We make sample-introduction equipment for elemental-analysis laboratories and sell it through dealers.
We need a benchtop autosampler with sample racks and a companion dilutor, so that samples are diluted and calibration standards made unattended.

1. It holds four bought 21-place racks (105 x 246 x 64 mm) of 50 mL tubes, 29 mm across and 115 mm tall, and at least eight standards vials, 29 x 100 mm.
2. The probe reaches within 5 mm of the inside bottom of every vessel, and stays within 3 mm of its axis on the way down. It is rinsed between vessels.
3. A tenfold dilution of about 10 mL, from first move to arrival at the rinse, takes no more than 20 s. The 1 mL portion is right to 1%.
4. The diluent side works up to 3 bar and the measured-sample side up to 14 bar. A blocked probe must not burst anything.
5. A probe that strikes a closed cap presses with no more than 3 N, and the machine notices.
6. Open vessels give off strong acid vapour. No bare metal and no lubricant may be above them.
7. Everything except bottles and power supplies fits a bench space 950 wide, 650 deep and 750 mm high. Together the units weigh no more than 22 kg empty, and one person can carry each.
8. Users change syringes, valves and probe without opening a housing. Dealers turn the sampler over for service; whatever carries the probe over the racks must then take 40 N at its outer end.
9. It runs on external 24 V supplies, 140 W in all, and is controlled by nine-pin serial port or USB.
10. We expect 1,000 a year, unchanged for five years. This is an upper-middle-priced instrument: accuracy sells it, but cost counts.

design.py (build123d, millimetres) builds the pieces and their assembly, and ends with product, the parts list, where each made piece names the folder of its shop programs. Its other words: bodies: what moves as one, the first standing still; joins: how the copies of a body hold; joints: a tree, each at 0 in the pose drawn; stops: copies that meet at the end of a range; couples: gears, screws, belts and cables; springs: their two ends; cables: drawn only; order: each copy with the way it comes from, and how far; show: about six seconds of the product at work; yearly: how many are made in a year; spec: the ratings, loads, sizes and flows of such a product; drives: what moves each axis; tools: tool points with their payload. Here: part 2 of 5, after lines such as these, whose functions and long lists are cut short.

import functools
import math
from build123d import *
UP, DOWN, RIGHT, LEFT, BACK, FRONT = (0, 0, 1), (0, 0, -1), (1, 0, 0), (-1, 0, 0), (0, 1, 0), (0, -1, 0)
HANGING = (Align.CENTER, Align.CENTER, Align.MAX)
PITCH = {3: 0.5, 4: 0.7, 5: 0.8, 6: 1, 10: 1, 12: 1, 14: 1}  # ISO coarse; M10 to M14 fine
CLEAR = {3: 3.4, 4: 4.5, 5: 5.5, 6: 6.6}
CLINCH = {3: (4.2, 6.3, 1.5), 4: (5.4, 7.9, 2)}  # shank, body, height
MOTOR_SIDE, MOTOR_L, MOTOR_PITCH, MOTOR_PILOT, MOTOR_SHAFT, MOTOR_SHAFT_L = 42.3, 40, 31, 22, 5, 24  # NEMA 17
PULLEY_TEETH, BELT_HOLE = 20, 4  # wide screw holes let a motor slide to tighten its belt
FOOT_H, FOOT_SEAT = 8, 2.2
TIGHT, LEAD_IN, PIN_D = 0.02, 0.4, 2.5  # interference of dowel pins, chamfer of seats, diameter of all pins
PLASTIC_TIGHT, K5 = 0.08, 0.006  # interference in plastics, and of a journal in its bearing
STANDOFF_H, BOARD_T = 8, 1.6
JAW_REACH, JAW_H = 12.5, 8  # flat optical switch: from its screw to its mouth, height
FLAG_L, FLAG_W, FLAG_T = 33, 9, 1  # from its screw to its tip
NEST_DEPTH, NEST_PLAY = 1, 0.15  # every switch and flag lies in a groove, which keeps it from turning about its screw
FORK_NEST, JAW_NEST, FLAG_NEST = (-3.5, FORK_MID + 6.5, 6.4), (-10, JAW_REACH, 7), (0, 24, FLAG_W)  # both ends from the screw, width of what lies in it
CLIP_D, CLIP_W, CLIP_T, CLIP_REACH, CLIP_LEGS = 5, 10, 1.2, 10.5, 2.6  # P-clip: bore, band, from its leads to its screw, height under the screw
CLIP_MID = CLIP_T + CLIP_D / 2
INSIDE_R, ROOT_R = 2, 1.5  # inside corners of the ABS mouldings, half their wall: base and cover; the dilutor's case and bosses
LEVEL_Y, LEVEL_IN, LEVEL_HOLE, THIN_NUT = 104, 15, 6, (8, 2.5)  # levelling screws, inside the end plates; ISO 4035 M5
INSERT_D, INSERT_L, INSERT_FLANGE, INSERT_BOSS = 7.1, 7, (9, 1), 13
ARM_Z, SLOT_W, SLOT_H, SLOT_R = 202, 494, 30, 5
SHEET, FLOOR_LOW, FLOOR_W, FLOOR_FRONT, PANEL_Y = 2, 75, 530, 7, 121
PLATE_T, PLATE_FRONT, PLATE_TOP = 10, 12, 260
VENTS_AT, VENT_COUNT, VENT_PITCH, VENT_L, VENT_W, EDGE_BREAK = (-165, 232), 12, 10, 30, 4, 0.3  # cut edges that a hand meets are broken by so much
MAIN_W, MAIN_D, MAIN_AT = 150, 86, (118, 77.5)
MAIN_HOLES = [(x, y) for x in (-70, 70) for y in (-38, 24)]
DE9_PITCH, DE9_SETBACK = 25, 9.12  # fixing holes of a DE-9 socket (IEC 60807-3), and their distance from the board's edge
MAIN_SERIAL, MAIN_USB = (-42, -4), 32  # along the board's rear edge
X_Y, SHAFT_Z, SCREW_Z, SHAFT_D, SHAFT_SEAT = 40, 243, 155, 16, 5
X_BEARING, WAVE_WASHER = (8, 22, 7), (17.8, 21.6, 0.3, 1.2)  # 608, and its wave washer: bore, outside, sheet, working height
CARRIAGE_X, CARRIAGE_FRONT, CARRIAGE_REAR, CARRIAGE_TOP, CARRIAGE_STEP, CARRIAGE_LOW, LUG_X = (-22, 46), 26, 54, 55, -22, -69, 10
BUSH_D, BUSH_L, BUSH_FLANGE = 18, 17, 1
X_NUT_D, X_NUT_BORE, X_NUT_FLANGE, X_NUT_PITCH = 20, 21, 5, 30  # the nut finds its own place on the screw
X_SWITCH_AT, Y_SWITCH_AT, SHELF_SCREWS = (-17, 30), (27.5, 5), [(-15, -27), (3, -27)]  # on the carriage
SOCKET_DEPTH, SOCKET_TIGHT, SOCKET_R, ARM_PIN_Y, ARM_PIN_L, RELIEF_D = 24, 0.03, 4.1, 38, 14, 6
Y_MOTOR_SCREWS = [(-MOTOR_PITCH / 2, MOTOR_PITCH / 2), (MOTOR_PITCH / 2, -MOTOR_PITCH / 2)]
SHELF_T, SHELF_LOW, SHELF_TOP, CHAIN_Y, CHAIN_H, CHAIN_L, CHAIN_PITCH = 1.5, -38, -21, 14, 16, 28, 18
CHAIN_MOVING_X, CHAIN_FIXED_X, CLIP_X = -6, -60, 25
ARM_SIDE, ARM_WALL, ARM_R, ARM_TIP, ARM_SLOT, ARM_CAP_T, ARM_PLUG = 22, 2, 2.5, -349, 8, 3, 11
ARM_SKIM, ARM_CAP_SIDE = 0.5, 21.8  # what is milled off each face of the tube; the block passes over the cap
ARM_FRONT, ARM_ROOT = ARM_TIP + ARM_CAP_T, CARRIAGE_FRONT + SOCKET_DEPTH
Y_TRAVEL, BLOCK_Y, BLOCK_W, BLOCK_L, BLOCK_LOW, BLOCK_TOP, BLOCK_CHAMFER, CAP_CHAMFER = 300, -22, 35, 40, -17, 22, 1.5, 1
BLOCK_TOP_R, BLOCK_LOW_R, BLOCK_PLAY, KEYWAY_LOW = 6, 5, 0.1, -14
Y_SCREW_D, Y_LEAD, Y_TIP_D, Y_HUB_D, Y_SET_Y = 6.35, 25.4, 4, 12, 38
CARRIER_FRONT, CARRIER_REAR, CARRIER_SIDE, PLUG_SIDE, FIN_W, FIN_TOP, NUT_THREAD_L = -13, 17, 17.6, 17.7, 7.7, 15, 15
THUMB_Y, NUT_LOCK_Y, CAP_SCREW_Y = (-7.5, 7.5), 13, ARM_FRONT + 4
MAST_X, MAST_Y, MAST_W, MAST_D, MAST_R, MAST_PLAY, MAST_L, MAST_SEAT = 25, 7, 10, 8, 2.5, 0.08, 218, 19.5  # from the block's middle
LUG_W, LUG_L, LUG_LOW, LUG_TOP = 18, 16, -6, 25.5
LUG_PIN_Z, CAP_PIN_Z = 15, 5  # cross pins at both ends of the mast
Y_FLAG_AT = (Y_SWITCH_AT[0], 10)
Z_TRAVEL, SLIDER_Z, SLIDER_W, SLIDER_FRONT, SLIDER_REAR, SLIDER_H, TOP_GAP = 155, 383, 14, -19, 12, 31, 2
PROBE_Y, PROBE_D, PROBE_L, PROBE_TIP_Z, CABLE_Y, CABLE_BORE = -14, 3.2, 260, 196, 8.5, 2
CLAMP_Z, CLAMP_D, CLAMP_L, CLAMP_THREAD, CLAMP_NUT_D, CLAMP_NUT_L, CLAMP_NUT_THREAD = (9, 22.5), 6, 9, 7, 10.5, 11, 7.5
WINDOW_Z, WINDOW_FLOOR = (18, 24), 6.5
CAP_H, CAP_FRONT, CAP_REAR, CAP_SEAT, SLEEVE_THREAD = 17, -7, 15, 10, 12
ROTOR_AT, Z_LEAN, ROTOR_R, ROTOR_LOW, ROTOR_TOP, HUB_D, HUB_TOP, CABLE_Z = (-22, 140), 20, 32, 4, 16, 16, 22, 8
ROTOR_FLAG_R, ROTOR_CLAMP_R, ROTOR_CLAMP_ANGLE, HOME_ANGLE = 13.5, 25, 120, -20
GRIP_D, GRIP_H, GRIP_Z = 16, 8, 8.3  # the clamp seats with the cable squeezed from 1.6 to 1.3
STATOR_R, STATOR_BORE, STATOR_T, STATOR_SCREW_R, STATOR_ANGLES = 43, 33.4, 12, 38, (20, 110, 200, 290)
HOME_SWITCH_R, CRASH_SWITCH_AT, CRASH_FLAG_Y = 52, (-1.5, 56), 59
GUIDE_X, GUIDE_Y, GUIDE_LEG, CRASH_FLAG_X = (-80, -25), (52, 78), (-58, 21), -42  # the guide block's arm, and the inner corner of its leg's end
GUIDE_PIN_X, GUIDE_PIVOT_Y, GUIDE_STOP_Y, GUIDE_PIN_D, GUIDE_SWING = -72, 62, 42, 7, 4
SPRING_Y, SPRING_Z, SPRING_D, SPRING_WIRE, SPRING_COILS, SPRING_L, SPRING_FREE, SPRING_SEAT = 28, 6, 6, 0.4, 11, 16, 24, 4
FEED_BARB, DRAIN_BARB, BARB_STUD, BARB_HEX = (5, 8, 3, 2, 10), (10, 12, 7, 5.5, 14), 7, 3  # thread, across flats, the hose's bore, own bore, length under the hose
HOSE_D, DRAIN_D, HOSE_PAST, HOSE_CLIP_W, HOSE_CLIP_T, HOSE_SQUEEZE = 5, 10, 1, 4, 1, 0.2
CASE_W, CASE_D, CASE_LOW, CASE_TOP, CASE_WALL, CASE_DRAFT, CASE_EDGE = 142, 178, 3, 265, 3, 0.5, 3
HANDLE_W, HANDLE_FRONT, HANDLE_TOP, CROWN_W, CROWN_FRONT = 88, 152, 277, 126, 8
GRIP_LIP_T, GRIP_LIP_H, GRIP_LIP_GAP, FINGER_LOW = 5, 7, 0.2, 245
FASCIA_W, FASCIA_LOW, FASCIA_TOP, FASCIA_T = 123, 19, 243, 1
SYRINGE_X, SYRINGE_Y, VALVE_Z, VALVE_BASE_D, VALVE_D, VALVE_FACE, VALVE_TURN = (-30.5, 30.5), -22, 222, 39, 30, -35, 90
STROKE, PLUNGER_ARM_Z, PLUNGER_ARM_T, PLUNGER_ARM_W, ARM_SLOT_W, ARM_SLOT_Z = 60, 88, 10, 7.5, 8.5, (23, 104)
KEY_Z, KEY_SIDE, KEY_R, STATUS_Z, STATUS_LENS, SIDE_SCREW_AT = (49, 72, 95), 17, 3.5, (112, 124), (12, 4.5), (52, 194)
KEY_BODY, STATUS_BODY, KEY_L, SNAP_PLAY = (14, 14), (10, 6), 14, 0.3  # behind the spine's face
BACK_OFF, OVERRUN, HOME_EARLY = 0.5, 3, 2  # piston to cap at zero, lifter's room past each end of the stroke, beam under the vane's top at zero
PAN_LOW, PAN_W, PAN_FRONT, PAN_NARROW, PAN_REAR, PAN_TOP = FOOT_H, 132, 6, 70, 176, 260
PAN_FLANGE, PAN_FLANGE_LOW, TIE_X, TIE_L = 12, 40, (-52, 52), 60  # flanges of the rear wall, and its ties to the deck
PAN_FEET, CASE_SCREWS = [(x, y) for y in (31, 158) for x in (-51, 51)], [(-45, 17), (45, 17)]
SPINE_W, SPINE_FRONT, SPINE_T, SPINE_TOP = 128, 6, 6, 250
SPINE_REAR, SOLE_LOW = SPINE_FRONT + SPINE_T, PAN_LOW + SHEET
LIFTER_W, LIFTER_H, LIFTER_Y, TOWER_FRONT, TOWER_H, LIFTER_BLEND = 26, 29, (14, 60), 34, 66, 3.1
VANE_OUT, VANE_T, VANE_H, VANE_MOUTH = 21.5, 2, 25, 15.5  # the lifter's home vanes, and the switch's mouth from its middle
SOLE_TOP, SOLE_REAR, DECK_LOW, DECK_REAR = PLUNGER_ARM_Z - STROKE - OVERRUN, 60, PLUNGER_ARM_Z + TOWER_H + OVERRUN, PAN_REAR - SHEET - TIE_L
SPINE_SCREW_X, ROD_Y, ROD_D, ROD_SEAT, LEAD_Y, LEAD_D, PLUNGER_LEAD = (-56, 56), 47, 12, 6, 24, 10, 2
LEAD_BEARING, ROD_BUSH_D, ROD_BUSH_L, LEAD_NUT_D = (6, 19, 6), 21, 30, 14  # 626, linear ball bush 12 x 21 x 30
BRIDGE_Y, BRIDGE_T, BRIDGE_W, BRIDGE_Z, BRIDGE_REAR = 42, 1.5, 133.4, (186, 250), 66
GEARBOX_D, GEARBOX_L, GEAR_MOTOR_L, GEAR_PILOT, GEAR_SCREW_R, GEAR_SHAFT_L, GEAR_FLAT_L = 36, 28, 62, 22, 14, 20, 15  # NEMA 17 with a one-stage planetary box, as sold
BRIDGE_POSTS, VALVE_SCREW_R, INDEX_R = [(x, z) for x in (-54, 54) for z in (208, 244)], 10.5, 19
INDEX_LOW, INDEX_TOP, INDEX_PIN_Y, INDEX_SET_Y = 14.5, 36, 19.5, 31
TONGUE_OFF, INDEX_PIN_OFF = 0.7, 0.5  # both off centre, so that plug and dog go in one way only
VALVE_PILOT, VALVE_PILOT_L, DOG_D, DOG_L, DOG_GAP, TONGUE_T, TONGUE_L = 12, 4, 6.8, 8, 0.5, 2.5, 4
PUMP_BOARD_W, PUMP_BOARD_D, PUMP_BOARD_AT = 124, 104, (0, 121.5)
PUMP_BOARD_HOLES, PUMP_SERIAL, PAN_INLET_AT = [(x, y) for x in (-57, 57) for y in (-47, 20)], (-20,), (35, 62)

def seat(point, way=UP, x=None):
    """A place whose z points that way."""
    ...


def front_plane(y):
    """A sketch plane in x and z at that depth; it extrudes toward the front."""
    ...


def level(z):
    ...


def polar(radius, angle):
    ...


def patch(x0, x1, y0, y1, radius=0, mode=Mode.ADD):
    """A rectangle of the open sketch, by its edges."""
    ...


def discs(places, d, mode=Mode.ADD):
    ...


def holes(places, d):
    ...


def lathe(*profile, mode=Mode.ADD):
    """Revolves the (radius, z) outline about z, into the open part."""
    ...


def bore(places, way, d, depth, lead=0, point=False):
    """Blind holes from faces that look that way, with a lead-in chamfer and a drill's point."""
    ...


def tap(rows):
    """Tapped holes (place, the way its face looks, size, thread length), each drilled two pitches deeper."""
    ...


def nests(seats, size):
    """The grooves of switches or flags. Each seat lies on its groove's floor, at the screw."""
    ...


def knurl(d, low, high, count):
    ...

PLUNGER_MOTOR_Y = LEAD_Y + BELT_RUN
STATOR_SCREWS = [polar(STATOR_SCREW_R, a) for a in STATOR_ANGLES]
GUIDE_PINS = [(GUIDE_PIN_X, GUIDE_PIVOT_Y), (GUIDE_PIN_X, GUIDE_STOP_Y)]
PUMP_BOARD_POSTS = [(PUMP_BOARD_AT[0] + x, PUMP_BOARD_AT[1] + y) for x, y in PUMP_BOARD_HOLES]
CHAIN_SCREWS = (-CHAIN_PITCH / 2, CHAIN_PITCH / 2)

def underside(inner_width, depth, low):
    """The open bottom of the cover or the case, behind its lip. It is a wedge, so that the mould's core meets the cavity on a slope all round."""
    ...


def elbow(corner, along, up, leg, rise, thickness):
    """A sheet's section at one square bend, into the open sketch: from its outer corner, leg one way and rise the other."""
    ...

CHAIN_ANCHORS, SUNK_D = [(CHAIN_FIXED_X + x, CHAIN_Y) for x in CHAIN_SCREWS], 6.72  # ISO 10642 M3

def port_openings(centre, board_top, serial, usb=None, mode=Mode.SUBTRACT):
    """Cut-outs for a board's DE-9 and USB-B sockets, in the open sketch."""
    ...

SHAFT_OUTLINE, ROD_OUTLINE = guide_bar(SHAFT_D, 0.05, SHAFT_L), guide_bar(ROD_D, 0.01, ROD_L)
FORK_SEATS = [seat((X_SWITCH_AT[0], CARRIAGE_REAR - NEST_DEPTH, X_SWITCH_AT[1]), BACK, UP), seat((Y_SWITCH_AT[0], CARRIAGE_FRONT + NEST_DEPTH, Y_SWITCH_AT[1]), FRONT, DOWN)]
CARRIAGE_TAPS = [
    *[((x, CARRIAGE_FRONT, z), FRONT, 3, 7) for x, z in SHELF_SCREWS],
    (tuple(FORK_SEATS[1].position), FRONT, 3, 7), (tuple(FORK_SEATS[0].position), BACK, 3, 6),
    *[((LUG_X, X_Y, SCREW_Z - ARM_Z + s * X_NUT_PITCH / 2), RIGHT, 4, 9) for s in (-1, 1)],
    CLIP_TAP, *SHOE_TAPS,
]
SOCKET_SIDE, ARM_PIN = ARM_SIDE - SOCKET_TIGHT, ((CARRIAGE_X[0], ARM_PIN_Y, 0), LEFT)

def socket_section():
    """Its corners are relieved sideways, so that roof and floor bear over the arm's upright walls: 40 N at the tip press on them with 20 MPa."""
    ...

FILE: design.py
def make_carriage():
    """Its origin is on the arm's axis."""
    with BuildPart() as carriage:
        with BuildSketch(front_plane(CARRIAGE_REAR)) as outline:
            patch(*CARRIAGE_X, CARRIAGE_STEP, CARRIAGE_TOP)
            patch(CARRIAGE_X[0], LUG_X, CARRIAGE_LOW, CARRIAGE_STEP)
            fillet(outline.vertices().sort_by_distance((LUG_X, CARRIAGE_STEP, 0))[0], 4.5)
        extrude(amount=CARRIAGE_REAR - CARRIAGE_FRONT)
        with BuildSketch(front_plane(ARM_ROOT)):  # the arm is pressed in to the floor of its socket, and pinned
            add(socket_section())
            discs(Y_MOTOR_SCREWS, RELIEF_D)
        extrude(amount=SOCKET_DEPTH, mode=Mode.SUBTRACT)
        bore([(0, CARRIAGE_REAR, 0)], BACK, MOTOR_PILOT + 0.05, CARRIAGE_REAR - ARM_ROOT, LEAD_IN)
        bore([(x, CARRIAGE_REAR, z) for x, z in Y_MOTOR_SCREWS], BACK, CLEAR[3], CARRIAGE_REAR - ARM_ROOT)
        bore([(CARRIAGE_X[0], X_Y, SHAFT_Z - ARM_Z)], LEFT, BUSH_D, 80, LEAD_IN)
        bore([(CARRIAGE_X[1], X_Y, SHAFT_Z - ARM_Z)], RIGHT, BUSH_D, 1, LEAD_IN)
        bore([(LUG_X, X_Y, SCREW_Z - ARM_Z)], RIGHT, X_NUT_BORE, 40, LEAD_IN)
        bore([ARM_PIN[0]], ARM_PIN[1], PIN_D, ARM_PIN_L)
        nests(FORK_SEATS, FORK_NEST)
        tap(CARRIAGE_TAPS)
    return carriage.part


def make_shelf():
    with BuildPart() as shelf:
        with BuildSketch(Plane.YZ.offset(CARRIAGE_X[0])):
            elbow((CARRIAGE_FRONT, SHELF_LOW), -1, 1, CARRIAGE_FRONT - FLOOR_FRONT, SHELF_TOP - SHELF_LOW, SHELF_T)
        extrude(amount=LUG_X - CARRIAGE_X[0])
        bore([(x, CARRIAGE_FRONT, z) for x, z in SHELF_SCREWS], BACK, CLEAR[3], SHELF_T)
        bore([(CHAIN_MOVING_X + x, CHAIN_Y, SHELF_LOW) for x in CHAIN_SCREWS], DOWN, CLEAR[3], SHELF_T)
        bore([(CHAIN_MOVING_X, CHAIN_Y, SHELF_LOW)], DOWN, 9, SHELF_T)  # the leads come up here
    return shelf.part


# ---- Y axis

ARM_SLOT_Y = (ARM_FRONT - ARM_SLOT / 2, BLOCK_Y + CARRIER_REAR - ARM_SLOT / 2)
ARM_TUBE, ARM_PIN_HOLE = ARM_SIDE + 2 * ARM_SKIM, ((-ARM_SIDE / 2, ARM_PIN_Y, 0), LEFT)


def make_arm():
    with BuildPart() as arm:
        with BuildSketch(front_plane(ARM_ROOT)):
            Rectangle(ARM_SIDE, ARM_SIDE)
        extrude(amount=ARM_ROOT - ARM_FRONT)
        chamfer(arm.edges().group_by(Axis.Y)[-1], LEAD_IN)
        with BuildSketch(front_plane(ARM_ROOT)):  # the tube keeps its corners and its bore
            RectangleRounded(ARM_TUBE, ARM_TUBE, ARM_R)
            Rectangle(ARM_SIDE - 2 * ARM_WALL, ARM_SIDE - 2 * ARM_WALL, mode=Mode.SUBTRACT)
        extrude(amount=ARM_ROOT - ARM_FRONT, mode=Mode.INTERSECT)
        with BuildSketch():
            with Locations((0, sum(ARM_SLOT_Y) / 2)):
                SlotCenterToCenter(ARM_SLOT_Y[1] - ARM_SLOT_Y[0], ARM_SLOT, rotation=90)
        extrude(amount=ARM_SIDE, mode=Mode.SUBTRACT)
        bore([(0, CAP_SCREW_Y, -ARM_SIDE / 2)], DOWN, CLEAR[3], ARM_WALL)
        bore([ARM_PIN_HOLE[0]], ARM_PIN_HOLE[1], PIN_D, ARM_WALL)
    return arm.part


Y_TIP_SEAT = 4
ARM_CAP_TAPS = [((0, -PLUG_SIDE / 2, CAP_SCREW_Y - ARM_FRONT), FRONT, 3, 6.8)]


def make_arm_cap():
    """It lies on its face; the plug's tongue closes the arm's slot, and its bore carries the screw's tip."""
    with BuildPart() as cap:
        with BuildSketch():
            RectangleRounded(ARM_CAP_SIDE, ARM_CAP_SIDE, 2)
        extrude(amount=-ARM_CAP_T)
        chamfer(cap.edges().group_by(Axis.Z)[0], CAP_CHAMFER)
        with BuildSketch():
            RectangleRounded(PLUG_SIDE, PLUG_SIDE, 1)
            patch(-FIN_W / 2, FIN_W / 2, 0, ARM_CAP_SIDE / 2)
            holes([(s * (FIN_W + 3.2) / 2, PLUG_SIDE / 2) for s in (-1, 1)], 3.2)  # reliefs for the cutter
        extrude(amount=ARM_PLUG)
        bore([(0, 0, ARM_PLUG)], UP, Y_TIP_D, Y_TIP_SEAT, LEAD_IN, point=True)
        tap(ARM_CAP_TAPS)
    return cap.part


CARRIER_BORE = 7
CARRIER_TAPS = [*[((0, y, FIN_TOP), UP, 4, 10.5) for y in THUMB_Y], ((0, NUT_LOCK_Y, FIN_TOP), UP, 3, 11), ((0, CARRIER_REAR, 0), BACK, 10, NUT_THREAD_L + 1.5)]


def make_carrier():  # it runs inside the arm
    with BuildPart() as carrier:
        with BuildSketch(level(-CARRIER_SIDE / 2)):
            patch(-CARRIER_SIDE / 2, CARRIER_SIDE / 2, CARRIER_FRONT, CARRIER_REAR, 1)
        extrude(amount=CARRIER_SIDE)
        with BuildSketch():
            with Locations((0, (CARRIER_FRONT + CARRIER_REAR) / 2)):
                SlotOverall(CARRIER_REAR - CARRIER_FRONT, FIN_W, rotation=90)
        extrude(amount=FIN_TOP)
        bore([(0, CARRIER_REAR, 0)], BACK, CARRIER_BORE, CARRIER_REAR - CARRIER_FRONT)
        tap(CARRIER_TAPS)
    return carrier.part


BLOCK_BORE = ARM_SIDE + BLOCK_PLAY
BLOCK_ROUNDS = [((-BLOCK_W / 2, BLOCK_TOP), BLOCK_TOP_R), ((-BLOCK_W / 2, BLOCK_LOW), BLOCK_LOW_R), ((BLOCK_W / 2, BLOCK_LOW), BLOCK_LOW_R)]
Y_FLAG_SEAT = seat((*Y_FLAG_AT, LUG_LOW + NEST_DEPTH), DOWN, BACK)
BLOCK_TAPS = [(tuple(Y_FLAG_SEAT.position), DOWN, 3, 8)]
LUG_PIN, CAP_PIN = ((MAST_X, MAST_Y + LUG_L / 2, LUG_PIN_Z), BACK), ((SLIDER_W / 2, 0, CAP_PIN_Z), RIGHT)
MAST_HOLES = [((0, MAST_D / 2, LUG_PIN_Z - LUG_TOP + MAST_SEAT), BACK), ((MAST_W / 2, 0, MAST_L - CAP_SEAT + CAP_PIN_Z), RIGHT)]


def mast_section(play=0):
    RectangleRounded(MAST_W + play, MAST_D + play, MAST_R + play / 2)


def block_plan():
    with BuildSketch() as plan:
        RectangleRounded(BLOCK_W, BLOCK_L, 2)
        patch(0, MAST_X + LUG_W / 2, MAST_Y - LUG_L / 2, MAST_Y + LUG_L / 2, 3)
        fillet([v for v in plan.vertices() if abs(v.X - BLOCK_W / 2) < 0.01 and abs(abs(v.Y - MAST_Y) - LUG_L / 2) < 0.01], 2.9)
    return plan.sketch


def make_y_block():
    """It runs on all four faces of the arm, and has a lug for the mast."""
    with BuildPart() as block:
        with BuildSketch(level(BLOCK_LOW)):
            add(block_plan())
        extrude(amount=BLOCK_TOP - BLOCK_LOW)
        with BuildSketch(front_plane(BLOCK_L / 2)) as end:
            patch(-BLOCK_W / 2, BLOCK_W / 2, BLOCK_LOW, BLOCK_TOP)
            patch(0, 2 * MAST_X, LUG_LOW, BLOCK_TOP)
            for corner, radius in BLOCK_ROUNDS:
                fillet(end.vertices().sort_by_distance((*corner, 0))[0], radius)
            Rectangle(BLOCK_BORE, BLOCK_BORE, mode=Mode.SUBTRACT)
            patch(-ARM_SLOT / 2, ARM_SLOT / 2, KEYWAY_LOW, FIN_TOP, mode=Mode.SUBTRACT)  # ways for the carrier's fin and the cap's screw, broached right through
        extrude(amount=BLOCK_L, mode=Mode.INTERSECT)
        with BuildSketch(Plane.YZ):  # chamfers at front and rear
            with Locations((-BLOCK_L / 2, BLOCK_TOP), (BLOCK_L / 2, BLOCK_TOP)):
                RegularPolygon(BLOCK_CHAMFER, 4)
        extrude(amount=BLOCK_W, both=True, mode=Mode.SUBTRACT)
        with BuildSketch(level(BLOCK_TOP)):  # the slider's lower stop
            patch(MAST_X - LUG_W / 2 + 1.5, MAST_X + LUG_W / 2, MAST_Y - LUG_L / 2, MAST_Y + LUG_L / 2, 3)
        extrude(amount=LUG_TOP - BLOCK_TOP)
        with BuildSketch(level(LUG_TOP)):
            with Locations((MAST_X, MAST_Y)):
                mast_section(-PLASTIC_TIGHT)
        extrude(amount=-MAST_SEAT, mode=Mode.SUBTRACT)
        bore([(0, y, BLOCK_TOP) for y in THUMB_Y], UP, CLEAR[4], BLOCK_TOP - FIN_TOP)
        bore([LUG_PIN[0]], LUG_PIN[1], PIN_D - TIGHT, LUG_L)
        nests([Y_FLAG_SEAT], FLAG_NEST)
        tap(BLOCK_TAPS)
    return block.part


def make_flag():
    with BuildPart() as flag:
        with BuildSketch() as outline:
            patch(0, FLAG_L, -FLAG_W / 2, FLAG_W / 2)
            fillet(outline.vertices().group_by(Axis.X)[-1], 1)
            Circle(FLAG_W / 2)
            holes([(0, 0)], CLEAR[3])
        extrude(amount=FLAG_T)
    return flag.part


# ---- Z axis


def make_mast():
    with BuildPart() as mast:
        with BuildSketch():
            mast_section()
        extrude(amount=MAST_L)
        for place, way in MAST_HOLES:
            bore([place], way, PIN_D + 0.1, MAST_W)  # the plastic pins are tight in block and cap only
    return mast.part


CLAMP_SEAT, CABLE_SEAT = 11, 15


def make_slider():
    with BuildPart() as slider:
        with BuildSketch() as plan:
            patch(-SLIDER_W / 2, SLIDER_W / 2, SLIDER_FRONT, SLIDER_REAR)
            fillet(plan.vertices().group_by(Axis.Y)[0], 2.5)
            fillet(plan.vertices().group_by(Axis.Y)[-1], 6)
            holes([(0, PROBE_Y)], PROBE_D + 0.1)
        extrude(amount=SLIDER_H)
        with BuildSketch():
            mast_section(MAST_PLAY)
        extrude(amount=SLIDER_H, mode=Mode.SUBTRACT)
        with BuildSketch(level(WINDOW_Z[0])):  # window in which the cable is glued into its collar
            patch(-SLIDER_W, SLIDER_W, WINDOW_FLOOR, SLIDER_REAR)
        extrude(amount=WINDOW_Z[1] - WINDOW_Z[0], mode=Mode.SUBTRACT)
        bore([(0, CABLE_Y, SLIDER_H)], UP, CABLE_BORE, CABLE_SEAT, point=True)
        bore([(0, SLIDER_FRONT, z) for z in CLAMP_Z], FRONT, CLAMP_D, CLAMP_SEAT, LEAD_IN, point=True)
    return slider.part


CAP_TAPS = [((0, CABLE_Y, CAP_H), UP, 6, SLEEVE_THREAD + 1.5)]


def make_mast_cap():
    with BuildPart() as cap:
        with BuildSketch():
            patch(-SLIDER_W / 2, SLIDER_W / 2, CAP_FRONT, CAP_REAR, 4.5)
            holes([(0, CABLE_Y)], CABLE_BORE)
        extrude(amount=CAP_H)
        with BuildSketch():
            mast_section(-PLASTIC_TIGHT)
        extrude(amount=CAP_SEAT, mode=Mode.SUBTRACT)
        bore([CAP_PIN[0]], CAP_PIN[1], PIN_D - TIGHT, SLIDER_W)
        tap(CAP_TAPS)
    return cap.part


RELIEF_W, RELIEF_FLOOR = 1.5, 3  # behind an M4 thread
CLAMP_OUTLINE = [(1.5, CLAMP_L / 2 + CLAMP_THREAD), (2, CLAMP_L / 2 + CLAMP_THREAD - 0.5), (2, CLAMP_L / 2), (CLAMP_D / 2 - 0.05, CLAMP_L / 2), (CLAMP_D / 2 - 0.05, -CLAMP_L / 2)]


def thread_relief(low):
    lathe((RELIEF_FLOOR / 2, low), (2, low), (2, low + RELIEF_W), (RELIEF_FLOOR / 2, low + RELIEF_W), mode=Mode.SUBTRACT)


def make_probe_clamp():
    with BuildPart() as clamp:
        lathe((0, CLAMP_OUTLINE[0][1]), *CLAMP_OUTLINE, (0, CLAMP_OUTLINE[-1][1]))
        thread_relief(CLAMP_L / 2)
        bore([(0, CLAMP_D / 2, 0)], BACK, PROBE_D + 0.05, CLAMP_D)
    return clamp.part


CLAMP_NUT_CHAMFER, CLAMP_NUT_BUTTON, CLAMP_NUT_FACE, CLAMP_NUT_TAP = 1, 5.5, CLAMP_NUT_L - 0.5, ((0, 0, 0), DOWN, 4, CLAMP_NUT_THREAD)
CLAMP_NUT_OUTLINE = [
    (CLAMP_NUT_D / 2 - 0.5, 0), (CLAMP_NUT_D / 2, 0.5), (CLAMP_NUT_D / 2, CLAMP_NUT_FACE - CLAMP_NUT_CHAMFER),
    (CLAMP_NUT_D / 2 - CLAMP_NUT_CHAMFER, CLAMP_NUT_FACE), (CLAMP_NUT_BUTTON / 2, CLAMP_NUT_FACE), (CLAMP_NUT_BUTTON / 2, CLAMP_NUT_L),
]


def make_clamp_nut():
    with BuildPart() as nut:
        lathe((0, 0), *CLAMP_NUT_OUTLINE, (0, CLAMP_NUT_L))
        tap([CLAMP_NUT_TAP])
    return nut.part


ROTOR_OUTLINE = [(HUB_D / 2 - 0.5, HUB_TOP), (HUB_D / 2, HUB_TOP - 0.5), (HUB_D / 2, ROTOR_TOP), (ROTOR_R + 0.5, ROTOR_TOP), (ROTOR_R + 1, ROTOR_TOP - 0.5), (ROTOR_R + 1, ROTOR_LOW)]
CABLE_WAY, GROOVE_W = 4, 2
ROTOR_FLAG_SEAT = Pos(*polar(ROTOR_FLAG_R, HOME_ANGLE), ROTOR_TOP - NEST_DEPTH) * Rot(0, 0, HOME_ANGLE)
ROTOR_TAPS = [(tuple(ROTOR_FLAG_SEAT.position), UP, 3, 8)]
ROTOR_SET, GRIP_AT = (0, HUB_D / 2, (ROTOR_TOP + HUB_TOP) / 2), (*polar(ROTOR_CLAMP_R, ROTOR_CLAMP_ANGLE), GRIP_Z)
NOTCH_L, NOTCH_D = 16, GRIP_D + 0.4


def make_rotor():
    with BuildPart() as rotor:
        lathe((MOTOR_SHAFT / 2, HUB_TOP), *ROTOR_OUTLINE, (MOTOR_SHAFT / 2, ROTOR_LOW))
        with BuildSketch(level(CABLE_Z)):
            Circle(STATOR_R)
            Circle(ROTOR_R - GROOVE_W / 2, mode=Mode.SUBTRACT)
        extrude(amount=GROOVE_W / 2, both=True, mode=Mode.SUBTRACT)
        with BuildSketch(level(GRIP_Z)):  # the notch lays the groove open for the clamp
            with Locations(polar(ROTOR_CLAMP_R + NOTCH_L / 2, ROTOR_CLAMP_ANGLE)):
                SlotCenterToCenter(NOTCH_L, NOTCH_D, rotation=ROTOR_CLAMP_ANGLE)
        extrude(amount=ROTOR_TOP - GRIP_Z, mode=Mode.SUBTRACT)
        bore([GRIP_AT], UP, 4, GRIP_Z - ROTOR_LOW)
        bore([ROTOR_SET], BACK, 3, HUB_D / 2)
        nests([ROTOR_FLAG_SEAT], FLAG_NEST)
        tap(ROTOR_TAPS)
    return rotor.part


GRIP_OUTLINE = [(GRIP_D / 2 - 0.5, GRIP_H), (GRIP_D / 2, GRIP_H - 0.5), (GRIP_D / 2, 0)]


def make_cable_clamp():
    with BuildPart() as clamp:
        lathe((CLEAR[4] / 2, GRIP_H), *GRIP_OUTLINE, (CLEAR[4] / 2, 0))
    return clamp.part


EXIT_X, EXIT_W, EXIT_DEPTH = 0.5 - ROTOR_R, 4, 5.5
SPRING_LUG_X, SPRING_BORE = GUIDE_LEG[0] + SPRING_L - 2 * SPRING_SEAT, SPRING_D + 0.5
STATOR_SEAT, GUIDE_SEAT = ((SPRING_LUG_X, SPRING_Y, SPRING_Z), LEFT), ((GUIDE_LEG[0], SPRING_Y, SPRING_Z), RIGHT)
STATOR_JAW_SEATS = [Pos(*p, STATOR_T - NEST_DEPTH) * Rot(0, 0, angle + 180) for p, angle in ((polar(HOME_SWITCH_R, HOME_ANGLE), HOME_ANGLE), (CRASH_SWITCH_AT, 0))]
STATOR_TAPS = [(tuple(place.position), UP, 3, 7) for place in STATOR_JAW_SEATS]


def make_stator():  # it keeps the cable in the rotor's groove
    with BuildPart() as stator:
        with BuildSketch() as plan:
            Circle(STATOR_R)
            with Locations(Pos(*polar(HOME_SWITCH_R - 10, HOME_ANGLE)) * Rot(0, 0, HOME_ANGLE)):
                RectangleRounded(32, 16, 4)
            patch(CRASH_SWITCH_AT[0] - 14, CRASH_SWITCH_AT[0] + 6, STATOR_BORE, CRASH_SWITCH_AT[1] + 7, 4)
            patch(SPRING_LUG_X, 0, SPRING_Y - 7, SPRING_Y + 7, 3)  # lug of the crash spring
            fillet([v for v in plan.vertices() if abs(math.hypot(v.X, v.Y) - STATOR_R) < 0.01 and abs(v.Y) > 0.01], 4.5)
            Circle(STATOR_BORE, mode=Mode.SUBTRACT)
            holes(STATOR_SCREWS, CLEAR[3])
        extrude(amount=STATOR_T)
        with BuildSketch(level(STATOR_T)):  # the cable's way out
            with Locations((EXIT_X, STATOR_R / 2)):
                SlotCenterToCenter(STATOR_R, EXIT_W, rotation=90)
        extrude(amount=-EXIT_DEPTH, mode=Mode.SUBTRACT)
        bore([STATOR_SEAT[0]], STATOR_SEAT[1], SPRING_BORE, SPRING_SEAT, point=True)
        nests(STATOR_JAW_SEATS, JAW_NEST)
        tap(STATOR_TAPS)
    return stator.part


GUIDE_LOW, GUIDE_H = 0.1, ROTOR_TOP
CRASH_FLAG_SEAT = Pos(CRASH_FLAG_X, CRASH_FLAG_Y, GUIDE_H - NEST_DEPTH)
GUIDE_TAPS = [(tuple(CRASH_FLAG_SEAT.position), UP, 3, 8), ((-ROTOR_R, GUIDE_Y[1], CABLE_Z), BACK, 6, SLEEVE_THREAD + 1.5)]
GUIDE_SLOT = [(GUIDE_PIN_X + x, GUIDE_PIVOT_Y + y) for x, y in (polar(GUIDE_PIVOT_Y - GUIDE_STOP_Y, a - 90) for a in (0, -GUIDE_SWING))]


def make_guide_block():
    """A bell crank. When the probe strikes, the sleeve pulls it round against its spring, and its flag leaves the switch.

    Spring and weight hold it home with 37 N mm, which is 0.9 N at the cable, 40 from the pivot."""
    with BuildPart() as block:
        with BuildSketch(level(GUIDE_LOW)) as plan:
            patch(*GUIDE_X, *GUIDE_Y, 3)
            patch(GUIDE_X[0], GUIDE_LEG[0], GUIDE_LEG[1], GUIDE_Y[1], 3)
            fillet(plan.vertices().sort_by_distance((GUIDE_LEG[0], GUIDE_Y[0], 0))[0], 6.5)
            holes(GUIDE_PINS[:1], GUIDE_PIN_D)
            with Locations(Vector(GUIDE_SLOT[0]) / 2 + Vector(GUIDE_SLOT[1]) / 2):
                SlotCenterToCenter(math.dist(*GUIDE_SLOT), GUIDE_PIN_D + 0.1, rotation=-GUIDE_SWING / 2, mode=Mode.SUBTRACT)
        extrude(amount=GUIDE_H - GUIDE_LOW)
        bore([(-ROTOR_R, GUIDE_Y[1], CABLE_Z)], BACK, CABLE_WAY, GUIDE_Y[1] - GUIDE_Y[0])
        bore([GUIDE_SEAT[0]], GUIDE_SEAT[1], SPRING_BORE, SPRING_SEAT, point=True)
        nests([CRASH_FLAG_SEAT], FLAG_NEST)
        tap(GUIDE_TAPS)
    return block.part


def make_crash_spring():  # 0.11 N/mm, pressed in by 8
    with BuildPart() as spring:
        with BuildSketch():
            Circle(SPRING_D / 2)
            Circle(SPRING_D / 2 - SPRING_WIRE, mode=Mode.SUBTRACT)
        extrude(amount=SPRING_L)
    return spring.part


GUIDE_SCREW_OUTLINE = [(1.5, -6), (2, -5.5), (2, 0), (GUIDE_PIN_D / 2 - 0.03, 0), (GUIDE_PIN_D / 2 - 0.03, GUIDE_H + 0.1), (5.5, GUIDE_H + 0.1), (6, GUIDE_H + 0.6), (6, GUIDE_H + 6)]


def make_guide_thumbscrew():  # knurled, with a shoulder on which the guide block turns
    with BuildPart() as screw:
        lathe((0, GUIDE_SCREW_OUTLINE[0][1]), *GUIDE_SCREW_OUTLINE, (0, GUIDE_SCREW_OUTLINE[-1][1]))
        thread_relief(-RELIEF_W)
    return screw.part


# ---- Dilutor

CASE_SLOPE = math.tan(math.radians(CASE_DRAFT))
CASE_FACE, CASE_SILL = CASE_WALL + 0.5, PAN_LOW - (CASE_D - PAN_FRONT) * CASE_SLOPE  # the front wall, and the top of lip and sills at the rear


def case_body():
    """The dilutor's case as a solid."""
    with BuildPart() as body:
        with BuildSketch() as outline:
            patch(-CASE_W / 2, CASE_W / 2, CASE_LOW, CASE_TOP)
            fillet(outline.vertices().group_by(Axis.Y)[-1], CASE_EDGE + CASE_WALL)
        extrude(amount=CASE_D, taper=CASE_DRAFT)
        fillet(body.faces().sort_by(Axis.Z)[-1].edges().sort_by(Axis.Y)[1:], CASE_EDGE)
    return front_plane(CASE_D) * body.part


def case_room(half, low, top, depth, draft, top_r=0):
    """A hollow that is open to the rear, with all its inside corners rounded; the two along its top may have a larger radius."""
    with BuildPart() as room:
        with BuildSketch(front_plane(CASE_D)):
            patch(-half, half, low, top)
        extrude(amount=depth, taper=draft)
        if top_r:
            fillet(room.edges().group_by(Axis.Y)[1].sort_by(Axis.Z)[-2:], top_r)
        front, lengthwise, _ = room.edges().group_by(lambda edge: round(edge.center().Y))
        fillet(front + lengthwise.sort_by(Axis.Z)[:2 if top_r else 4], ROOT_R)
    return room.part

def case_inside(grow=0):
    return case_room(CASE_W / 2 - CASE_WALL + grow, CASE_SILL - grow, CASE_TOP - CASE_WALL + grow, CASE_D - CASE_FACE + grow, CASE_DRAFT, CASE_EDGE)


def case_underside():
    return underside(CASE_W - 2 * CASE_WALL, CASE_D, CASE_LOW)


def fascia_openings(play, mode):
    """Openings for valves, plunger arms, keys and lamps, in the open sketch."""
    discs([(x, VALVE_Z) for x in SYRINGE_X], VALVE_BASE_D + play, mode)
    for x in SYRINGE_X:
        patch(x - ARM_SLOT_W / 2, x + ARM_SLOT_W / 2, *ARM_SLOT_Z, 1.5, mode)
    with Locations(*[(0, z) for z in KEY_Z]):
        RectangleRounded(KEY_SIDE + play, KEY_SIDE + play, KEY_R + play / 2, mode=mode)
    with Locations(*[(0, z) for z in STATUS_Z]):
        RectangleRounded(STATUS_LENS[0] + play, STATUS_LENS[1] + play, 2 + play / 2, mode=mode)


def case_moulding():
    with BuildPart() as case:
        add(case_body())
        with BuildSketch(front_plane(CASE_D)):  # raised field on the top
            patch(-CROWN_W / 2, CROWN_W / 2, CASE_TOP - 4, CASE_TOP + 1, 2)
        extrude(amount=CASE_D - CROWN_FRONT, taper=CASE_DRAFT)
        with BuildSketch(front_plane(CASE_D)):  # handle, open to the rear
            patch(-HANDLE_W / 2, HANDLE_W / 2, CASE_TOP - 8, HANDLE_TOP, 4)
        extrude(amount=CASE_D - HANDLE_FRONT, taper=2)
        fillet([e for e in case.edges() if abs(e.center().Y - HANDLE_FRONT) < 0.01 and e.center().Z > CASE_TOP + 2], 2.5)
        crown = case.faces().sort_by_distance((0, HANDLE_FRONT / 2, HANDLE_TOP))[0]
        fillet([e for e in crown.edges() if abs(e.center().X) < HANDLE_W / 2 + 1 and e.center().Y > HANDLE_FRONT - 1], ROOT_R)
        add(case_room(HANDLE_W / 2 - CASE_WALL, CASE_TOP - 8, HANDLE_TOP - CASE_WALL, CASE_D - HANDLE_FRONT - CASE_WALL, 2), mode=Mode.SUBTRACT)
        add(case_inside(), mode=Mode.SUBTRACT)
        add(case_underside(), mode=Mode.SUBTRACT)
        with BuildSketch(front_plane(FASCIA_T)):
            patch(-FASCIA_W / 2 - 0.3, FASCIA_W / 2 + 0.3, FASCIA_LOW - 0.3, FASCIA_TOP + 0.3, 1.3)
        extrude(amount=FASCIA_T, mode=Mode.SUBTRACT)
        with BuildSketch(front_plane(CASE_FACE)):
            fascia_openings(1.4, Mode.ADD)
        extrude(amount=CASE_FACE, mode=Mode.SUBTRACT)
    return case.part


def make_dilutor_case():
    with BuildPart() as case:
        add(case_moulding())
        bore([(*p, CASE_LOW) for p in CASE_SCREWS], DOWN, CLEAR[3], 6)
        for side in (-1, 1):
            bore([(side * CASE_W / 2, *SIDE_SCREW_AT)], (side, 0, 0), CLEAR[4], 6)
    return case.part


def make_grip_lip():  # cemented under the handle's roof; the fingers hook behind it
    half, top = HANDLE_W / 2 - CASE_WALL - GRIP_LIP_GAP, HANDLE_TOP - CASE_WALL - GRIP_LIP_GAP
    with BuildPart() as lip:
        with BuildSketch(front_plane(CASE_D)):
            patch(-half, half, top - GRIP_LIP_H, top, 1.5)
        extrude(amount=GRIP_LIP_T)
    return lip.part


def make_fascia():
    with BuildPart() as fascia:
        with BuildSketch(front_plane(FASCIA_T)):
            patch(-FASCIA_W / 2, FASCIA_W / 2, FASCIA_LOW, FASCIA_TOP, 1)
            fascia_openings(0.8, Mode.SUBTRACT)
        extrude(amount=FASCIA_T)
    return fascia.part


def make_dilutor_chassis():  # floor and rear wall; the wall is flanged, and tied to the deck
    with BuildPart() as pan:
        with BuildSketch(Plane.YZ.offset(-PAN_W / 2)):
            elbow((PAN_REAR, PAN_LOW), -1, 1, PAN_REAR - PAN_FRONT, PAN_FLANGE_LOW - PAN_LOW, SHEET)
        extrude(amount=PAN_W)
        with BuildSketch(level(PAN_FLANGE_LOW)):
            for side in (-1, 1):
                elbow((side * PAN_W / 2, PAN_REAR), -side, -1, PAN_W / 2, PAN_FLANGE, SHEET)
        extrude(amount=PAN_TOP - PAN_FLANGE_LOW)
        with BuildSketch(level(PAN_LOW)):
            for x in (-PAN_W, SPINE_W / 2):  # the floor's front is as narrow as the sole, and clears the case's inside corners
                patch(x, x + PAN_W - SPINE_W / 2, 0, PAN_NARROW, ROOT_R)
            discs(CASE_SCREWS + PAN_FEET[:2], CLEAR[3])
            discs(PAN_FEET[2:] + PUMP_BOARD_POSTS, CLINCH[3][0])
        extrude(amount=SHEET, mode=Mode.SUBTRACT)
        with BuildSketch(front_plane(PAN_REAR)):
            discs([PAN_INLET_AT], 12.2)
            discs(TIES, CLEAR[4])
            for x in (-PAN_W / 2, PAN_W / 2):  # bend reliefs
                patch(x - 7, x + 7, PAN_FLANGE_LOW - 3, PAN_FLANGE_LOW, 1)
            patch(CASE_WALL - HANDLE_W / 2, HANDLE_W / 2 - CASE_WALL, FINGER_LOW, PAN_TOP + 10, 5)  # room for the fingers under the handle
            port_openings(PUMP_BOARD_AT[0], PAN_LOW + STANDOFF_H + BOARD_T, PUMP_SERIAL, mode=Mode.ADD)
            with Locations((0, 105), (0, VALVE_Z)):  # vents
                with GridLocations(VENT_PITCH, 0, 9, 1):
                    SlotOverall(VENT_L, VENT_W, rotation=90)
        extrude(amount=SHEET, mode=Mode.SUBTRACT)
    return pan.part


SOLE_Z, DECK_Z = (SOLE_LOW + SOLE_TOP) / 2, DECK_LOW + PLATE_T / 2
SPINE_SCREWS, TIES = [(x, z) for z in (SOLE_Z, DECK_Z) for x in SPINE_SCREW_X], [(x, DECK_Z) for x in TIE_X]
VALVE_HOLES, VALVE_SUNK = [polar(VALVE_SCREW_R, a) for a in (45, 225)], 6
VALVE_SCREWS = [(x + a, VALVE_Z + b) for x in SYRINGE_X for a, b in VALVE_HOLES]
GEAR_HOLES = [polar(GEAR_SCREW_R, a) for a in range(0, 360, 90)]
GEAR_SCREWS = [(x + a, VALVE_Z + b) for x in SYRINGE_X for a, b in GEAR_HOLES]
INDEX_SWITCHES = [(x + math.copysign(INDEX_R - 5 + JAW_REACH, x), VALVE_Z) for x in SYRINGE_X]
PLUNGER_SWITCHES = [(x + math.copysign(VANE_MOUTH + JAW_REACH, x), PLUNGER_ARM_Z + VANE_H - HOME_EARLY) for x in SYRINGE_X]
SPINE_JAW_SEATS = [seat((x, SPINE_REAR - NEST_DEPTH, z), BACK, (-math.copysign(1, x), 0, 0)) for x, z in PLUNGER_SWITCHES + INDEX_SWITCHES]
SPINE_TAPS = [((x, SPINE_REAR, z), BACK, 3, SPINE_T) for x, z in BRIDGE_POSTS + VALVE_SCREWS] + [(tuple(place.position), BACK, 3, SPINE_T - NEST_DEPTH) for place in SPINE_JAW_SEATS]


def spine_outline():
    """What the laser cuts of the spine."""
    with BuildSketch() as outline:
        patch(-SPINE_W / 2, SPINE_W / 2, SOLE_LOW, SPINE_TOP, 3)
        for (w, h), heights in ((KEY_BODY, KEY_Z), (STATUS_BODY, STATUS_Z)):
            with Locations(*[(0, z) for z in heights]):
                RectangleRounded(w + SNAP_PLAY, h + SNAP_PLAY, 1, mode=Mode.SUBTRACT)
        for x in SYRINGE_X:
            patch(x - 5, x + 5, ARM_SLOT_Z[0] - 1, ARM_SLOT_Z[1], 2, Mode.SUBTRACT)
    return outline.sketch


def make_spine():  # the upright plate that carries valves, drives, keys and lamps, so that the case has no wires
    with BuildPart() as spine:
        with BuildSketch(front_plane(SPINE_REAR)):
            add(spine_outline())
            holes(SPINE_SCREWS, CLEAR[4])
        extrude(amount=SPINE_T)
        nests(SPINE_JAW_SEATS, JAW_NEST)
        tap(SPINE_TAPS)
        bore([(x, SPINE_FRONT, VALVE_Z) for x in SYRINGE_X], FRONT, VALVE_PILOT, SPINE_T, LEAD_IN)
    return spine.part


SOLE_TAPS = [*[((*p, SOLE_LOW), DOWN, 3, 8) for p in CASE_SCREWS + PAN_FEET[:2]], *[((x, SPINE_REAR, SOLE_Z), FRONT, 4, 10) for x in SPINE_SCREW_X]]
LEAD_SHOULDER = 16  # it touches the outer ring only
DECK_TAPS = [((x, SPINE_REAR, DECK_Z), FRONT, 4, 10) for x in SPINE_SCREW_X] + [((x, DECK_REAR, z), BACK, 4, 10) for x, z in TIES]
DECK_SCREWS = [(x + a, PLUNGER_MOTOR_Y + b) for x in SYRINGE_X for a, b in Y_MOTOR_SCREWS]


def make_sole():  # lower seats (H7) of the plunger screws and rods
    with BuildPart() as sole:
        with BuildSketch(level(SOLE_LOW)):
            patch(-SPINE_W / 2, SPINE_W / 2, SPINE_REAR, SOLE_REAR, 2)
            holes([(x, LEAD_Y) for x in SYRINGE_X], LEAD_SHOULDER)
        extrude(amount=SOLE_TOP - SOLE_LOW)
        bore([(x, LEAD_Y, SOLE_TOP) for x in SYRINGE_X], UP, LEAD_BEARING[1], LEAD_BEARING[2], LEAD_IN)
        bore([(x, ROD_Y, SOLE_TOP) for x in SYRINGE_X], UP, ROD_D, ROD_SEAT, LEAD_IN)
        tap(SOLE_TAPS)
    return sole.part


def deck_outline():
    """What the laser cuts of the deck."""
    with BuildSketch() as outline:
        patch(-SPINE_W / 2, SPINE_W / 2, SPINE_REAR, DECK_REAR, 3)
        patch(-9, 9, 0, 56, 5, Mode.SUBTRACT)  # way for the air
        holes([(x, LEAD_Y) for x in SYRINGE_X], LEAD_SHOULDER)
        holes([(x, PLUNGER_MOTOR_Y) for x in SYRINGE_X], MOTOR_PILOT + 1)
    return outline.sketch


def make_deck():
    """Upper seats (H7) of the plunger screws and rods; the motors hang under it. It lies on the bearings when the spine's screws are tightened, which leaves no end play."""
    with BuildPart() as deck:
        with BuildSketch(level(DECK_LOW)):
            add(deck_outline())
            holes(DECK_SCREWS, BELT_HOLE)
        extrude(amount=PLATE_T)
        bore([(x, LEAD_Y, DECK_LOW) for x in SYRINGE_X], DOWN, LEAD_BEARING[1], LEAD_BEARING[2], LEAD_IN)
        bore([(x, ROD_Y, DECK_LOW) for x in SYRINGE_X], DOWN, ROD_D, ROD_SEAT, LEAD_IN)
        tap(DECK_TAPS)
    return deck.part


def make_guide_rod():  # linear shaft 12 h6, hardened as sold
    with BuildPart() as rod:
        lathe(*ROD_OUTLINE)
    return rod.part


LIFTER_THREAD, LIFTER_BORE, TOWER_BORE = 14, LEAD_NUT_D - PITCH[LEAD_NUT_D], ROD_BUSH_D + 0.03


def make_lifter():
    """The plunger's carriage, with the arm that reaches through the fascia. The nut is 46 from the syringe; two ball bushes, 36 apart in its tower, take the moment: 320 N each at 250.

    It has a vane on each side, and so serves left and right. The outer one shuts the home switch from 2 under zero all the way up to the deck."""
    with BuildPart() as lifter:
        with BuildSketch() as plan:
            patch(-LIFTER_W / 2, LIFTER_W / 2, *LIFTER_Y, 1)
            patch(-PLUNGER_ARM_W / 2, PLUNGER_ARM_W / 2, SYRINGE_Y - 6, LIFTER_Y[1] - 5, 3)
            holes([(0, SYRINGE_Y)], CLEAR[4])
            holes([(0, LEAD_Y)], LIFTER_BORE)
        extrude(amount=PLUNGER_ARM_T)
        fillet([e for e in lifter.edges().filter_by(Axis.Z) if abs(abs(e.center().X) - PLUNGER_ARM_W / 2) < 0.01 and abs(e.center().Y - LIFTER_Y[0]) < 0.01], LIFTER_BLEND)
        with BuildSketch(level(PLUNGER_ARM_T)):
            patch(-LIFTER_W / 2, LIFTER_W / 2, *LIFTER_Y, 1)
            holes([(0, LEAD_Y)], LIFTER_BORE)
        extrude(amount=LIFTER_H - PLUNGER_ARM_T)
        with BuildSketch() as vanes:
            patch(-LIFTER_W / 2, LIFTER_W / 2, LIFTER_Y[0], TOWER_FRONT)
            patch(-VANE_OUT, VANE_OUT, LIFTER_Y[0], LIFTER_Y[0] + VANE_T)
            fillet(vanes.vertices().group_by(Axis.Y)[1].sort_by(Axis.X)[1:3], LIFTER_BLEND)
            holes([(0, LEAD_Y)], LIFTER_BORE)
        extrude(amount=VANE_H)
        with BuildSketch(level(LIFTER_H)):
            patch(-LIFTER_W / 2, LIFTER_W / 2, TOWER_FRONT, LIFTER_Y[1], 1)
        extrude(amount=TOWER_H - LIFTER_H)
        bore([(0, ROD_Y, TOWER_H)], UP, TOWER_BORE, TOWER_H, LEAD_IN)
        bore([(0, ROD_Y, 0)], DOWN, TOWER_BORE, 1, LEAD_IN)
        bore([(0, LEAD_Y, LIFTER_H)], UP, LEAD_NUT_D, LIFTER_THREAD)
    return lifter.part


def make_bridge():  # it carries the valve motors and takes the case's side screws
    with BuildPart() as bridge:
        with BuildSketch(level(BRIDGE_Z[0])):
            for side in (-1, 1):
                elbow((side * BRIDGE_W / 2, BRIDGE_Y), -side, 1, BRIDGE_W / 2, BRIDGE_REAR - BRIDGE_Y, BRIDGE_T)
        extrude(amount=BRIDGE_Z[1] - BRIDGE_Z[0])
        bore([(x, BRIDGE_Y, VALVE_Z) for x in SYRINGE_X], FRONT, GEAR_PILOT + 0.2, BRIDGE_T)
        bore([(x, BRIDGE_Y, z) for x, z in BRIDGE_POSTS + GEAR_SCREWS], FRONT, CLEAR[3], BRIDGE_T)
        bore([(x, BRIDGE_Y, z) for x, z in INDEX_SWITCHES], FRONT, 7, BRIDGE_T)  # ways for the driver
        for side in (-1, 1):
            bore([(side * BRIDGE_W / 2, *SIDE_SCREW_AT)], (side, 0, 0), CLINCH[4][0], BRIDGE_T)
    return bridge.part


INDEX_L, INDEX_BORE, INDEX_EYE_D = INDEX_TOP - INDEX_LOW, 8, 2.5
INDEX_OUTLINE = [(HUB_D / 2 - 0.5, INDEX_L), (HUB_D / 2, INDEX_L - 0.5), (HUB_D / 2, 1.5), (INDEX_R, 1.5), (INDEX_R, 0)]
INDEX_PIN, INDEX_SCREW = (INDEX_PIN_OFF, -HUB_D / 2, INDEX_PIN_Y - INDEX_LOW), (0, -HUB_D / 2, INDEX_SET_Y - INDEX_LOW)
INDEX_EYE = (INDEX_R - 2.7, 0, 1.5)


def make_index_coupling():  # its cross pin turns the drive dog; the eye in its disc marks home
    with BuildPart() as coupling:
        lathe((INDEX_BORE / 2, INDEX_L), *INDEX_OUTLINE, (INDEX_BORE / 2, 0))
        bore([INDEX_SCREW], FRONT, 3, HUB_D / 2)
        bore([INDEX_PIN], FRONT, PIN_D - TIGHT, HUB_D)
        bore([INDEX_EYE], UP, INDEX_EYE_D, 1.5)
    return coupling.part


DOG_HOLE, DOG_HOLE_D = (INDEX_PIN_OFF, -DOG_D / 2, INDEX_PIN_Y - INDEX_LOW - DOG_GAP), PIN_D + 0.05
DOG_OUTLINE = [(DOG_D / 2 - 0.5, -TONGUE_L), (DOG_D / 2, 0.5 - TONGUE_L), (DOG_D / 2, DOG_L)]


def make_drive_dog():
    """An Oldham member: it slides along the coupling's pin, and its tongue across it in the valve's stem. It takes up an offset of 0.6.

    A plug that is half a turn out would ask 1.4 of it, and the dog itself, turned round on its pin, 1.0: neither goes in."""
    with BuildPart() as dog:
        lathe((0, -TONGUE_L), *DOG_OUTLINE, (0, DOG_L))
        with BuildSketch():
            Circle(DOG_D)
            patch(-DOG_D, DOG_D, TONGUE_OFF - TONGUE_T / 2, TONGUE_OFF + TONGUE_T / 2, mode=Mode.SUBTRACT)
        extrude(amount=-TONGUE_L, mode=Mode.SUBTRACT)
        bore([DOG_HOLE], FRONT, DOG_HOLE_D, DOG_D)
    return dog.part


def board(width, depth, fixing, serial):
    with BuildPart() as laminate:
        with BuildSketch():
            Rectangle(width, depth)
            holes(fixing + [(x + s * DE9_PITCH / 2, depth / 2 - DE9_SETBACK) for x in serial for s in (-1, 1)], 3.2)
        extrude(amount=BOARD_T)
    return laminate.part


def make_main_board():
    return board(MAIN_W, MAIN_D, MAIN_HOLES, MAIN_SERIAL)


def make_dilutor_board():
    return board(PUMP_BOARD_W, PUMP_BOARD_D, PUMP_BOARD_HOLES, PUMP_SERIAL)


# ---- Bought parts

HEADS = {"ISO4762": {3: (5.5, 3), 4: (7, 4), 5: (8.5, 5), 6: (10, 6)}, "ISO7380": {3: (5.7, 1.65), 4: (7.6, 2.2), 6: (10.5, 3.3)}, "ISO7045": {3: (5.6, 2.4), 4: (8, 3.1)}, "TAPPING": {2.9: (5.5, 2.4)}}


@functools.cache
def make_screw(kind, d, length):
    with BuildPart() as screw:
        tip = [(0, -length), (0.3, -length), (d / 2, 0.8 * d - length)] if kind == "TAPPING" else [(0, -length), (0.38 * d, -length), (d / 2, 0.12 * d - length)]
        head, high = HEADS[kind][d] if kind in HEADS else (d, 0)
        crown = {"ISO4762": [(head / 2, 0.9 * high), (0.45 * head, high)], "ISO7380": [(head / 2, 0.15 * high), (0.42 * head, 0.55 * high), (0.2 * head, high)]}.get(kind, [(head / 2, 0.45 * high), (0.3 * head, high)])
        lathe(*tip, (d / 2, 0), *([(head / 2, 0), *crown] if high else []), (0, high))
        with BuildSketch(level(high)):
            if kind.startswith("ISO4") or kind == "ISO7380":
                RegularPolygon({"ISO4762": 0.4, "ISO7380": 0.3}.get(kind, 0.25) * d, 6, major_radius=False)
            else:
                Rectangle(0.9 * d, 0.2 * d)
                Rectangle(0.2 * d, 0.9 * d)
        extrude(amount=-0.4 * d, mode=Mode.SUBTRACT)
    return screw.part


def make_sunk_screw(d, length):
    with BuildPart() as screw:
        lathe((0, -length), (0.38 * d, -length), (d / 2, 0.12 * d - length), (d / 2, (d - SUNK_D) / 2), (SUNK_D / 2, 0), (0, 0))
        with BuildSketch():
            RegularPolygon(1, 6, major_radius=False)
        extrude(amount=-1.1, mode=Mode.SUBTRACT)
    return screw.part


def turned(*profile):
    with BuildPart() as part:
        lathe(*profile)
    return part.part


def sleeve(inside, outside, length):
    return turned((inside / 2, 0), (outside / 2, 0), (outside / 2, length), (inside / 2, length))


@functools.cache
def make_clinch_nut(d):
    shank, body, high = CLINCH[d]
    return turned((d / 2, -0.9), (shank / 2, -0.9), (shank / 2, 0), (body / 2, 0), (body / 2, high), (d / 2, high))


def make_thumbscrew(d, length, head, high, flutes):
    with BuildPart() as screw:
        lathe((0, -length), (0.4 * d, -length), (d / 2, 0.1 * d - length), (d / 2, 0), (head / 2, 0), (head / 2, high - 0.6), (head / 2 - 0.6, high), (0, high))
        knurl(head, 0, high, flutes)
    return screw.part


def make_dowel(d, length):
    return turned((0, 0), (0.4 * d, 0), (d / 2, 0.1 * d), (d / 2, length - 0.1 * d), (0.4 * d, length), (0, length))


def make_spring_pin(length):
    with BuildPart() as pin:
        r = PIN_D / 2
        lathe((r - 0.5, 0), (r - 0.25, 0), (r, -0.5), (r, 0.5 - length), (r - 0.25, -length), (r - 0.5, -length))
        with Locations((0, -r, 0)):
            Box(0.3, PIN_D, length, align=HANGING, mode=Mode.SUBTRACT)
    return pin.part


def make_rod_bush():
    """A linear ball bush, with the grooves of its rings and its sunk end seals."""
    with BuildPart() as bush:
        add(sleeve(ROD_D + 0.04, ROD_BUSH_D, ROD_BUSH_L))
        chamfer(bush.edges().filter_by(GeomType.CIRCLE).group_by(SortBy.RADIUS)[-1], 0.4)
        add([Pos(0, 0, z) * sleeve(ROD_BUSH_D - 1, ROD_BUSH_D + 1, 1.3) for z in (3.5, ROD_BUSH_L - 4.8)], mode=Mode.SUBTRACT)
        bore([(0, 0, 0)], DOWN, 17.4, 0.6)
        bore([(0, 0, ROD_BUSH_L)], UP, 17.4, 0.6)
    return bush.part


def make_wave_washer():
    """Three waves, at its working height."""
    inside, outside, sheet, high = WAVE_WASHER
    rims = [Edge.make_spline([(*polar(d / 2, a), (high - sheet) / 2 * (1 + math.cos(math.radians(3 * a)))) for a in range(0, 360, 10)], periodic=True) for d in (inside, outside)]
    with BuildPart() as washer:
        extrude(Face.make_surface_from_curves(*rims), amount=sheet, dir=UP)
    return washer.part


def make_lead_clip():
    """A P-clip, drawn closed; its screw is on the z axis, and the leads run along y at -x."""
    with BuildPart() as clip:
        with BuildSketch(front_plane(CLIP_W / 2)):
            discs([(-CLIP_REACH, CLIP_MID)], CLIP_D + 2 * CLIP_T)
            patch(-CLIP_REACH, CLIP_W / 2, 0, CLIP_LEGS)
            holes([(-CLIP_REACH, CLIP_MID)], CLIP_D)
            patch(-CLIP_REACH, CLIP_W / 2, CLIP_T, CLIP_LEGS - CLIP_T, mode=Mode.SUBTRACT)
        extrude(amount=CLIP_W)
        bore([(0, 0, CLIP_LEGS)], UP, 4.4, CLIP_LEGS)
    return clip.part


def make_level_insert():
    """A knurled insert; its flange lies on z = 0."""
    flange, high = INSERT_FLANGE
    return turned((2.5, high), (flange / 2, high), (flange / 2, 0), (INSERT_D / 2, 0), (INSERT_D / 2, 0.5 - INSERT_L), (INSERT_D / 2 - 0.5, -INSERT_L), (2.5, -INSERT_L))


def make_levelling_nut():
    flats, high = THIN_NUT
    with BuildPart() as nut:
        with BuildSketch():
            RegularPolygon(flats / 2, 6, major_radius=False)
        extrude(amount=high)
        lathe((2.5, 0), (flats / 2, 0), (flats / 2 + 1, 0.6), (flats / 2 + 1, high - 0.6), (flats / 2, high), (2.5, high), mode=Mode.INTERSECT)
    return nut.part


def barb_outline(hose, length):
    """From its root at z = 0 to its tip: a stem for the clip, and behind it a cone that stretches a hose of that bore by a fifth."""
    return (hose / 2, 0), (hose / 2, length / 2), (0.6 * hose, length / 2), (0.46 * hose, length)


def make_barb(size):
    thread_d, flats, hose, way, length = size
    with BuildPart() as barb:
        with BuildSketch():
            RegularPolygon(flats / 2, 6, major_radius=False)
        extrude(amount=BARB_HEX)
        lathe((0, -BARB_STUD), (thread_d / 2, -BARB_STUD), (thread_d / 2, BARB_HEX), *[(r, z + BARB_HEX) for r, z in barb_outline(hose, length)], (0, BARB_HEX + length))
        bore([(0, 0, -BARB_STUD)], DOWN, way, BARB_STUD + BARB_HEX + length)
    return barb.part


def make_hose_end(d, size):
    """The end of a hose as it sits on a barb of that size."""
    _, _, hose, _, length = size
    inside = [*barb_outline(hose, length)[:3], (hose / 2, 0.85 * length), (hose / 2, length + HOSE_PAST)]
    return turned(*inside, (d / 2, length + HOSE_PAST), (d / 2 + 0.1 * hose, length / 2 + 0.5), (d / 2, length / 2 - 0.5), (d / 2, 0))


def make_hose_clip(d):
    """A ratchet clip, drawn closed round a hose of that size; the ears by which it is pinched shut lie toward +x."""
    with BuildPart() as clip:
        with BuildSketch():
            Circle(d / 2 + HOSE_CLIP_T)
            for y in (-d / 4 - HOSE_CLIP_T, d / 4):
                patch(0, d / 2 + 3 * HOSE_CLIP_T, y, y + HOSE_CLIP_T, 0.4)
            Circle(d / 2 - HOSE_SQUEEZE, mode=Mode.SUBTRACT)
        extrude(amount=HOSE_CLIP_W)
    return clip.part


def make_rings(size, step):
    """Inner and outer ring of a ball bearing; step is the inner ring's outside."""
    (hole, outside, width), r = size, step / 2
    rings = []
    for d, gap in ((hole, 0), (outside, 0.1)):  # the balls are drawn as a ridge of the outer ring
        low, high = width / 2 - 0.8 + gap / 2, width / 2 + 0.8 - gap / 2
        rings.append(turned((d / 2, 0), (r + gap, 0), (r + gap, low), (r + gap - 0.4, low), (r + gap - 0.4, high), (r + gap, high), (r + gap, width), (d / 2, width)))
    return rings


def make_foot():
    return turned((1.65, 0), (7.5, 0), (6.4, 0.8 - FOOT_H), (5.6, -FOOT_H), (3.4, -FOOT_H), (3.4, -FOOT_SEAT), (1.65, -FOOT_SEAT))


def make_shaft_bush():
    """As sold; pressed in, its bore closes by the interference, and leaves the shaft 0.05 of play."""
    r, outside = (SHAFT_D + PLASTIC_TIGHT) / 2, (BUSH_D + PLASTIC_TIGHT) / 2
    return turned((r, BUSH_FLANGE), (12, BUSH_FLANGE), (12, 0), (outside, 0), (outside, BUSH_FLANGE - BUSH_L), (r, BUSH_FLANGE - BUSH_L))


def make_post(d, flats, length, stud_length):
    """A male-female hexagon standoff."""
    with BuildPart() as post:
        with BuildSketch():
            RegularPolygon(flats / 2, 6, major_radius=False)
        extrude(amount=length)
        Cylinder(d / 2, stud_length, align=HANGING)
        bore([(0, 0, length)], UP, d, 8)
    return post.part
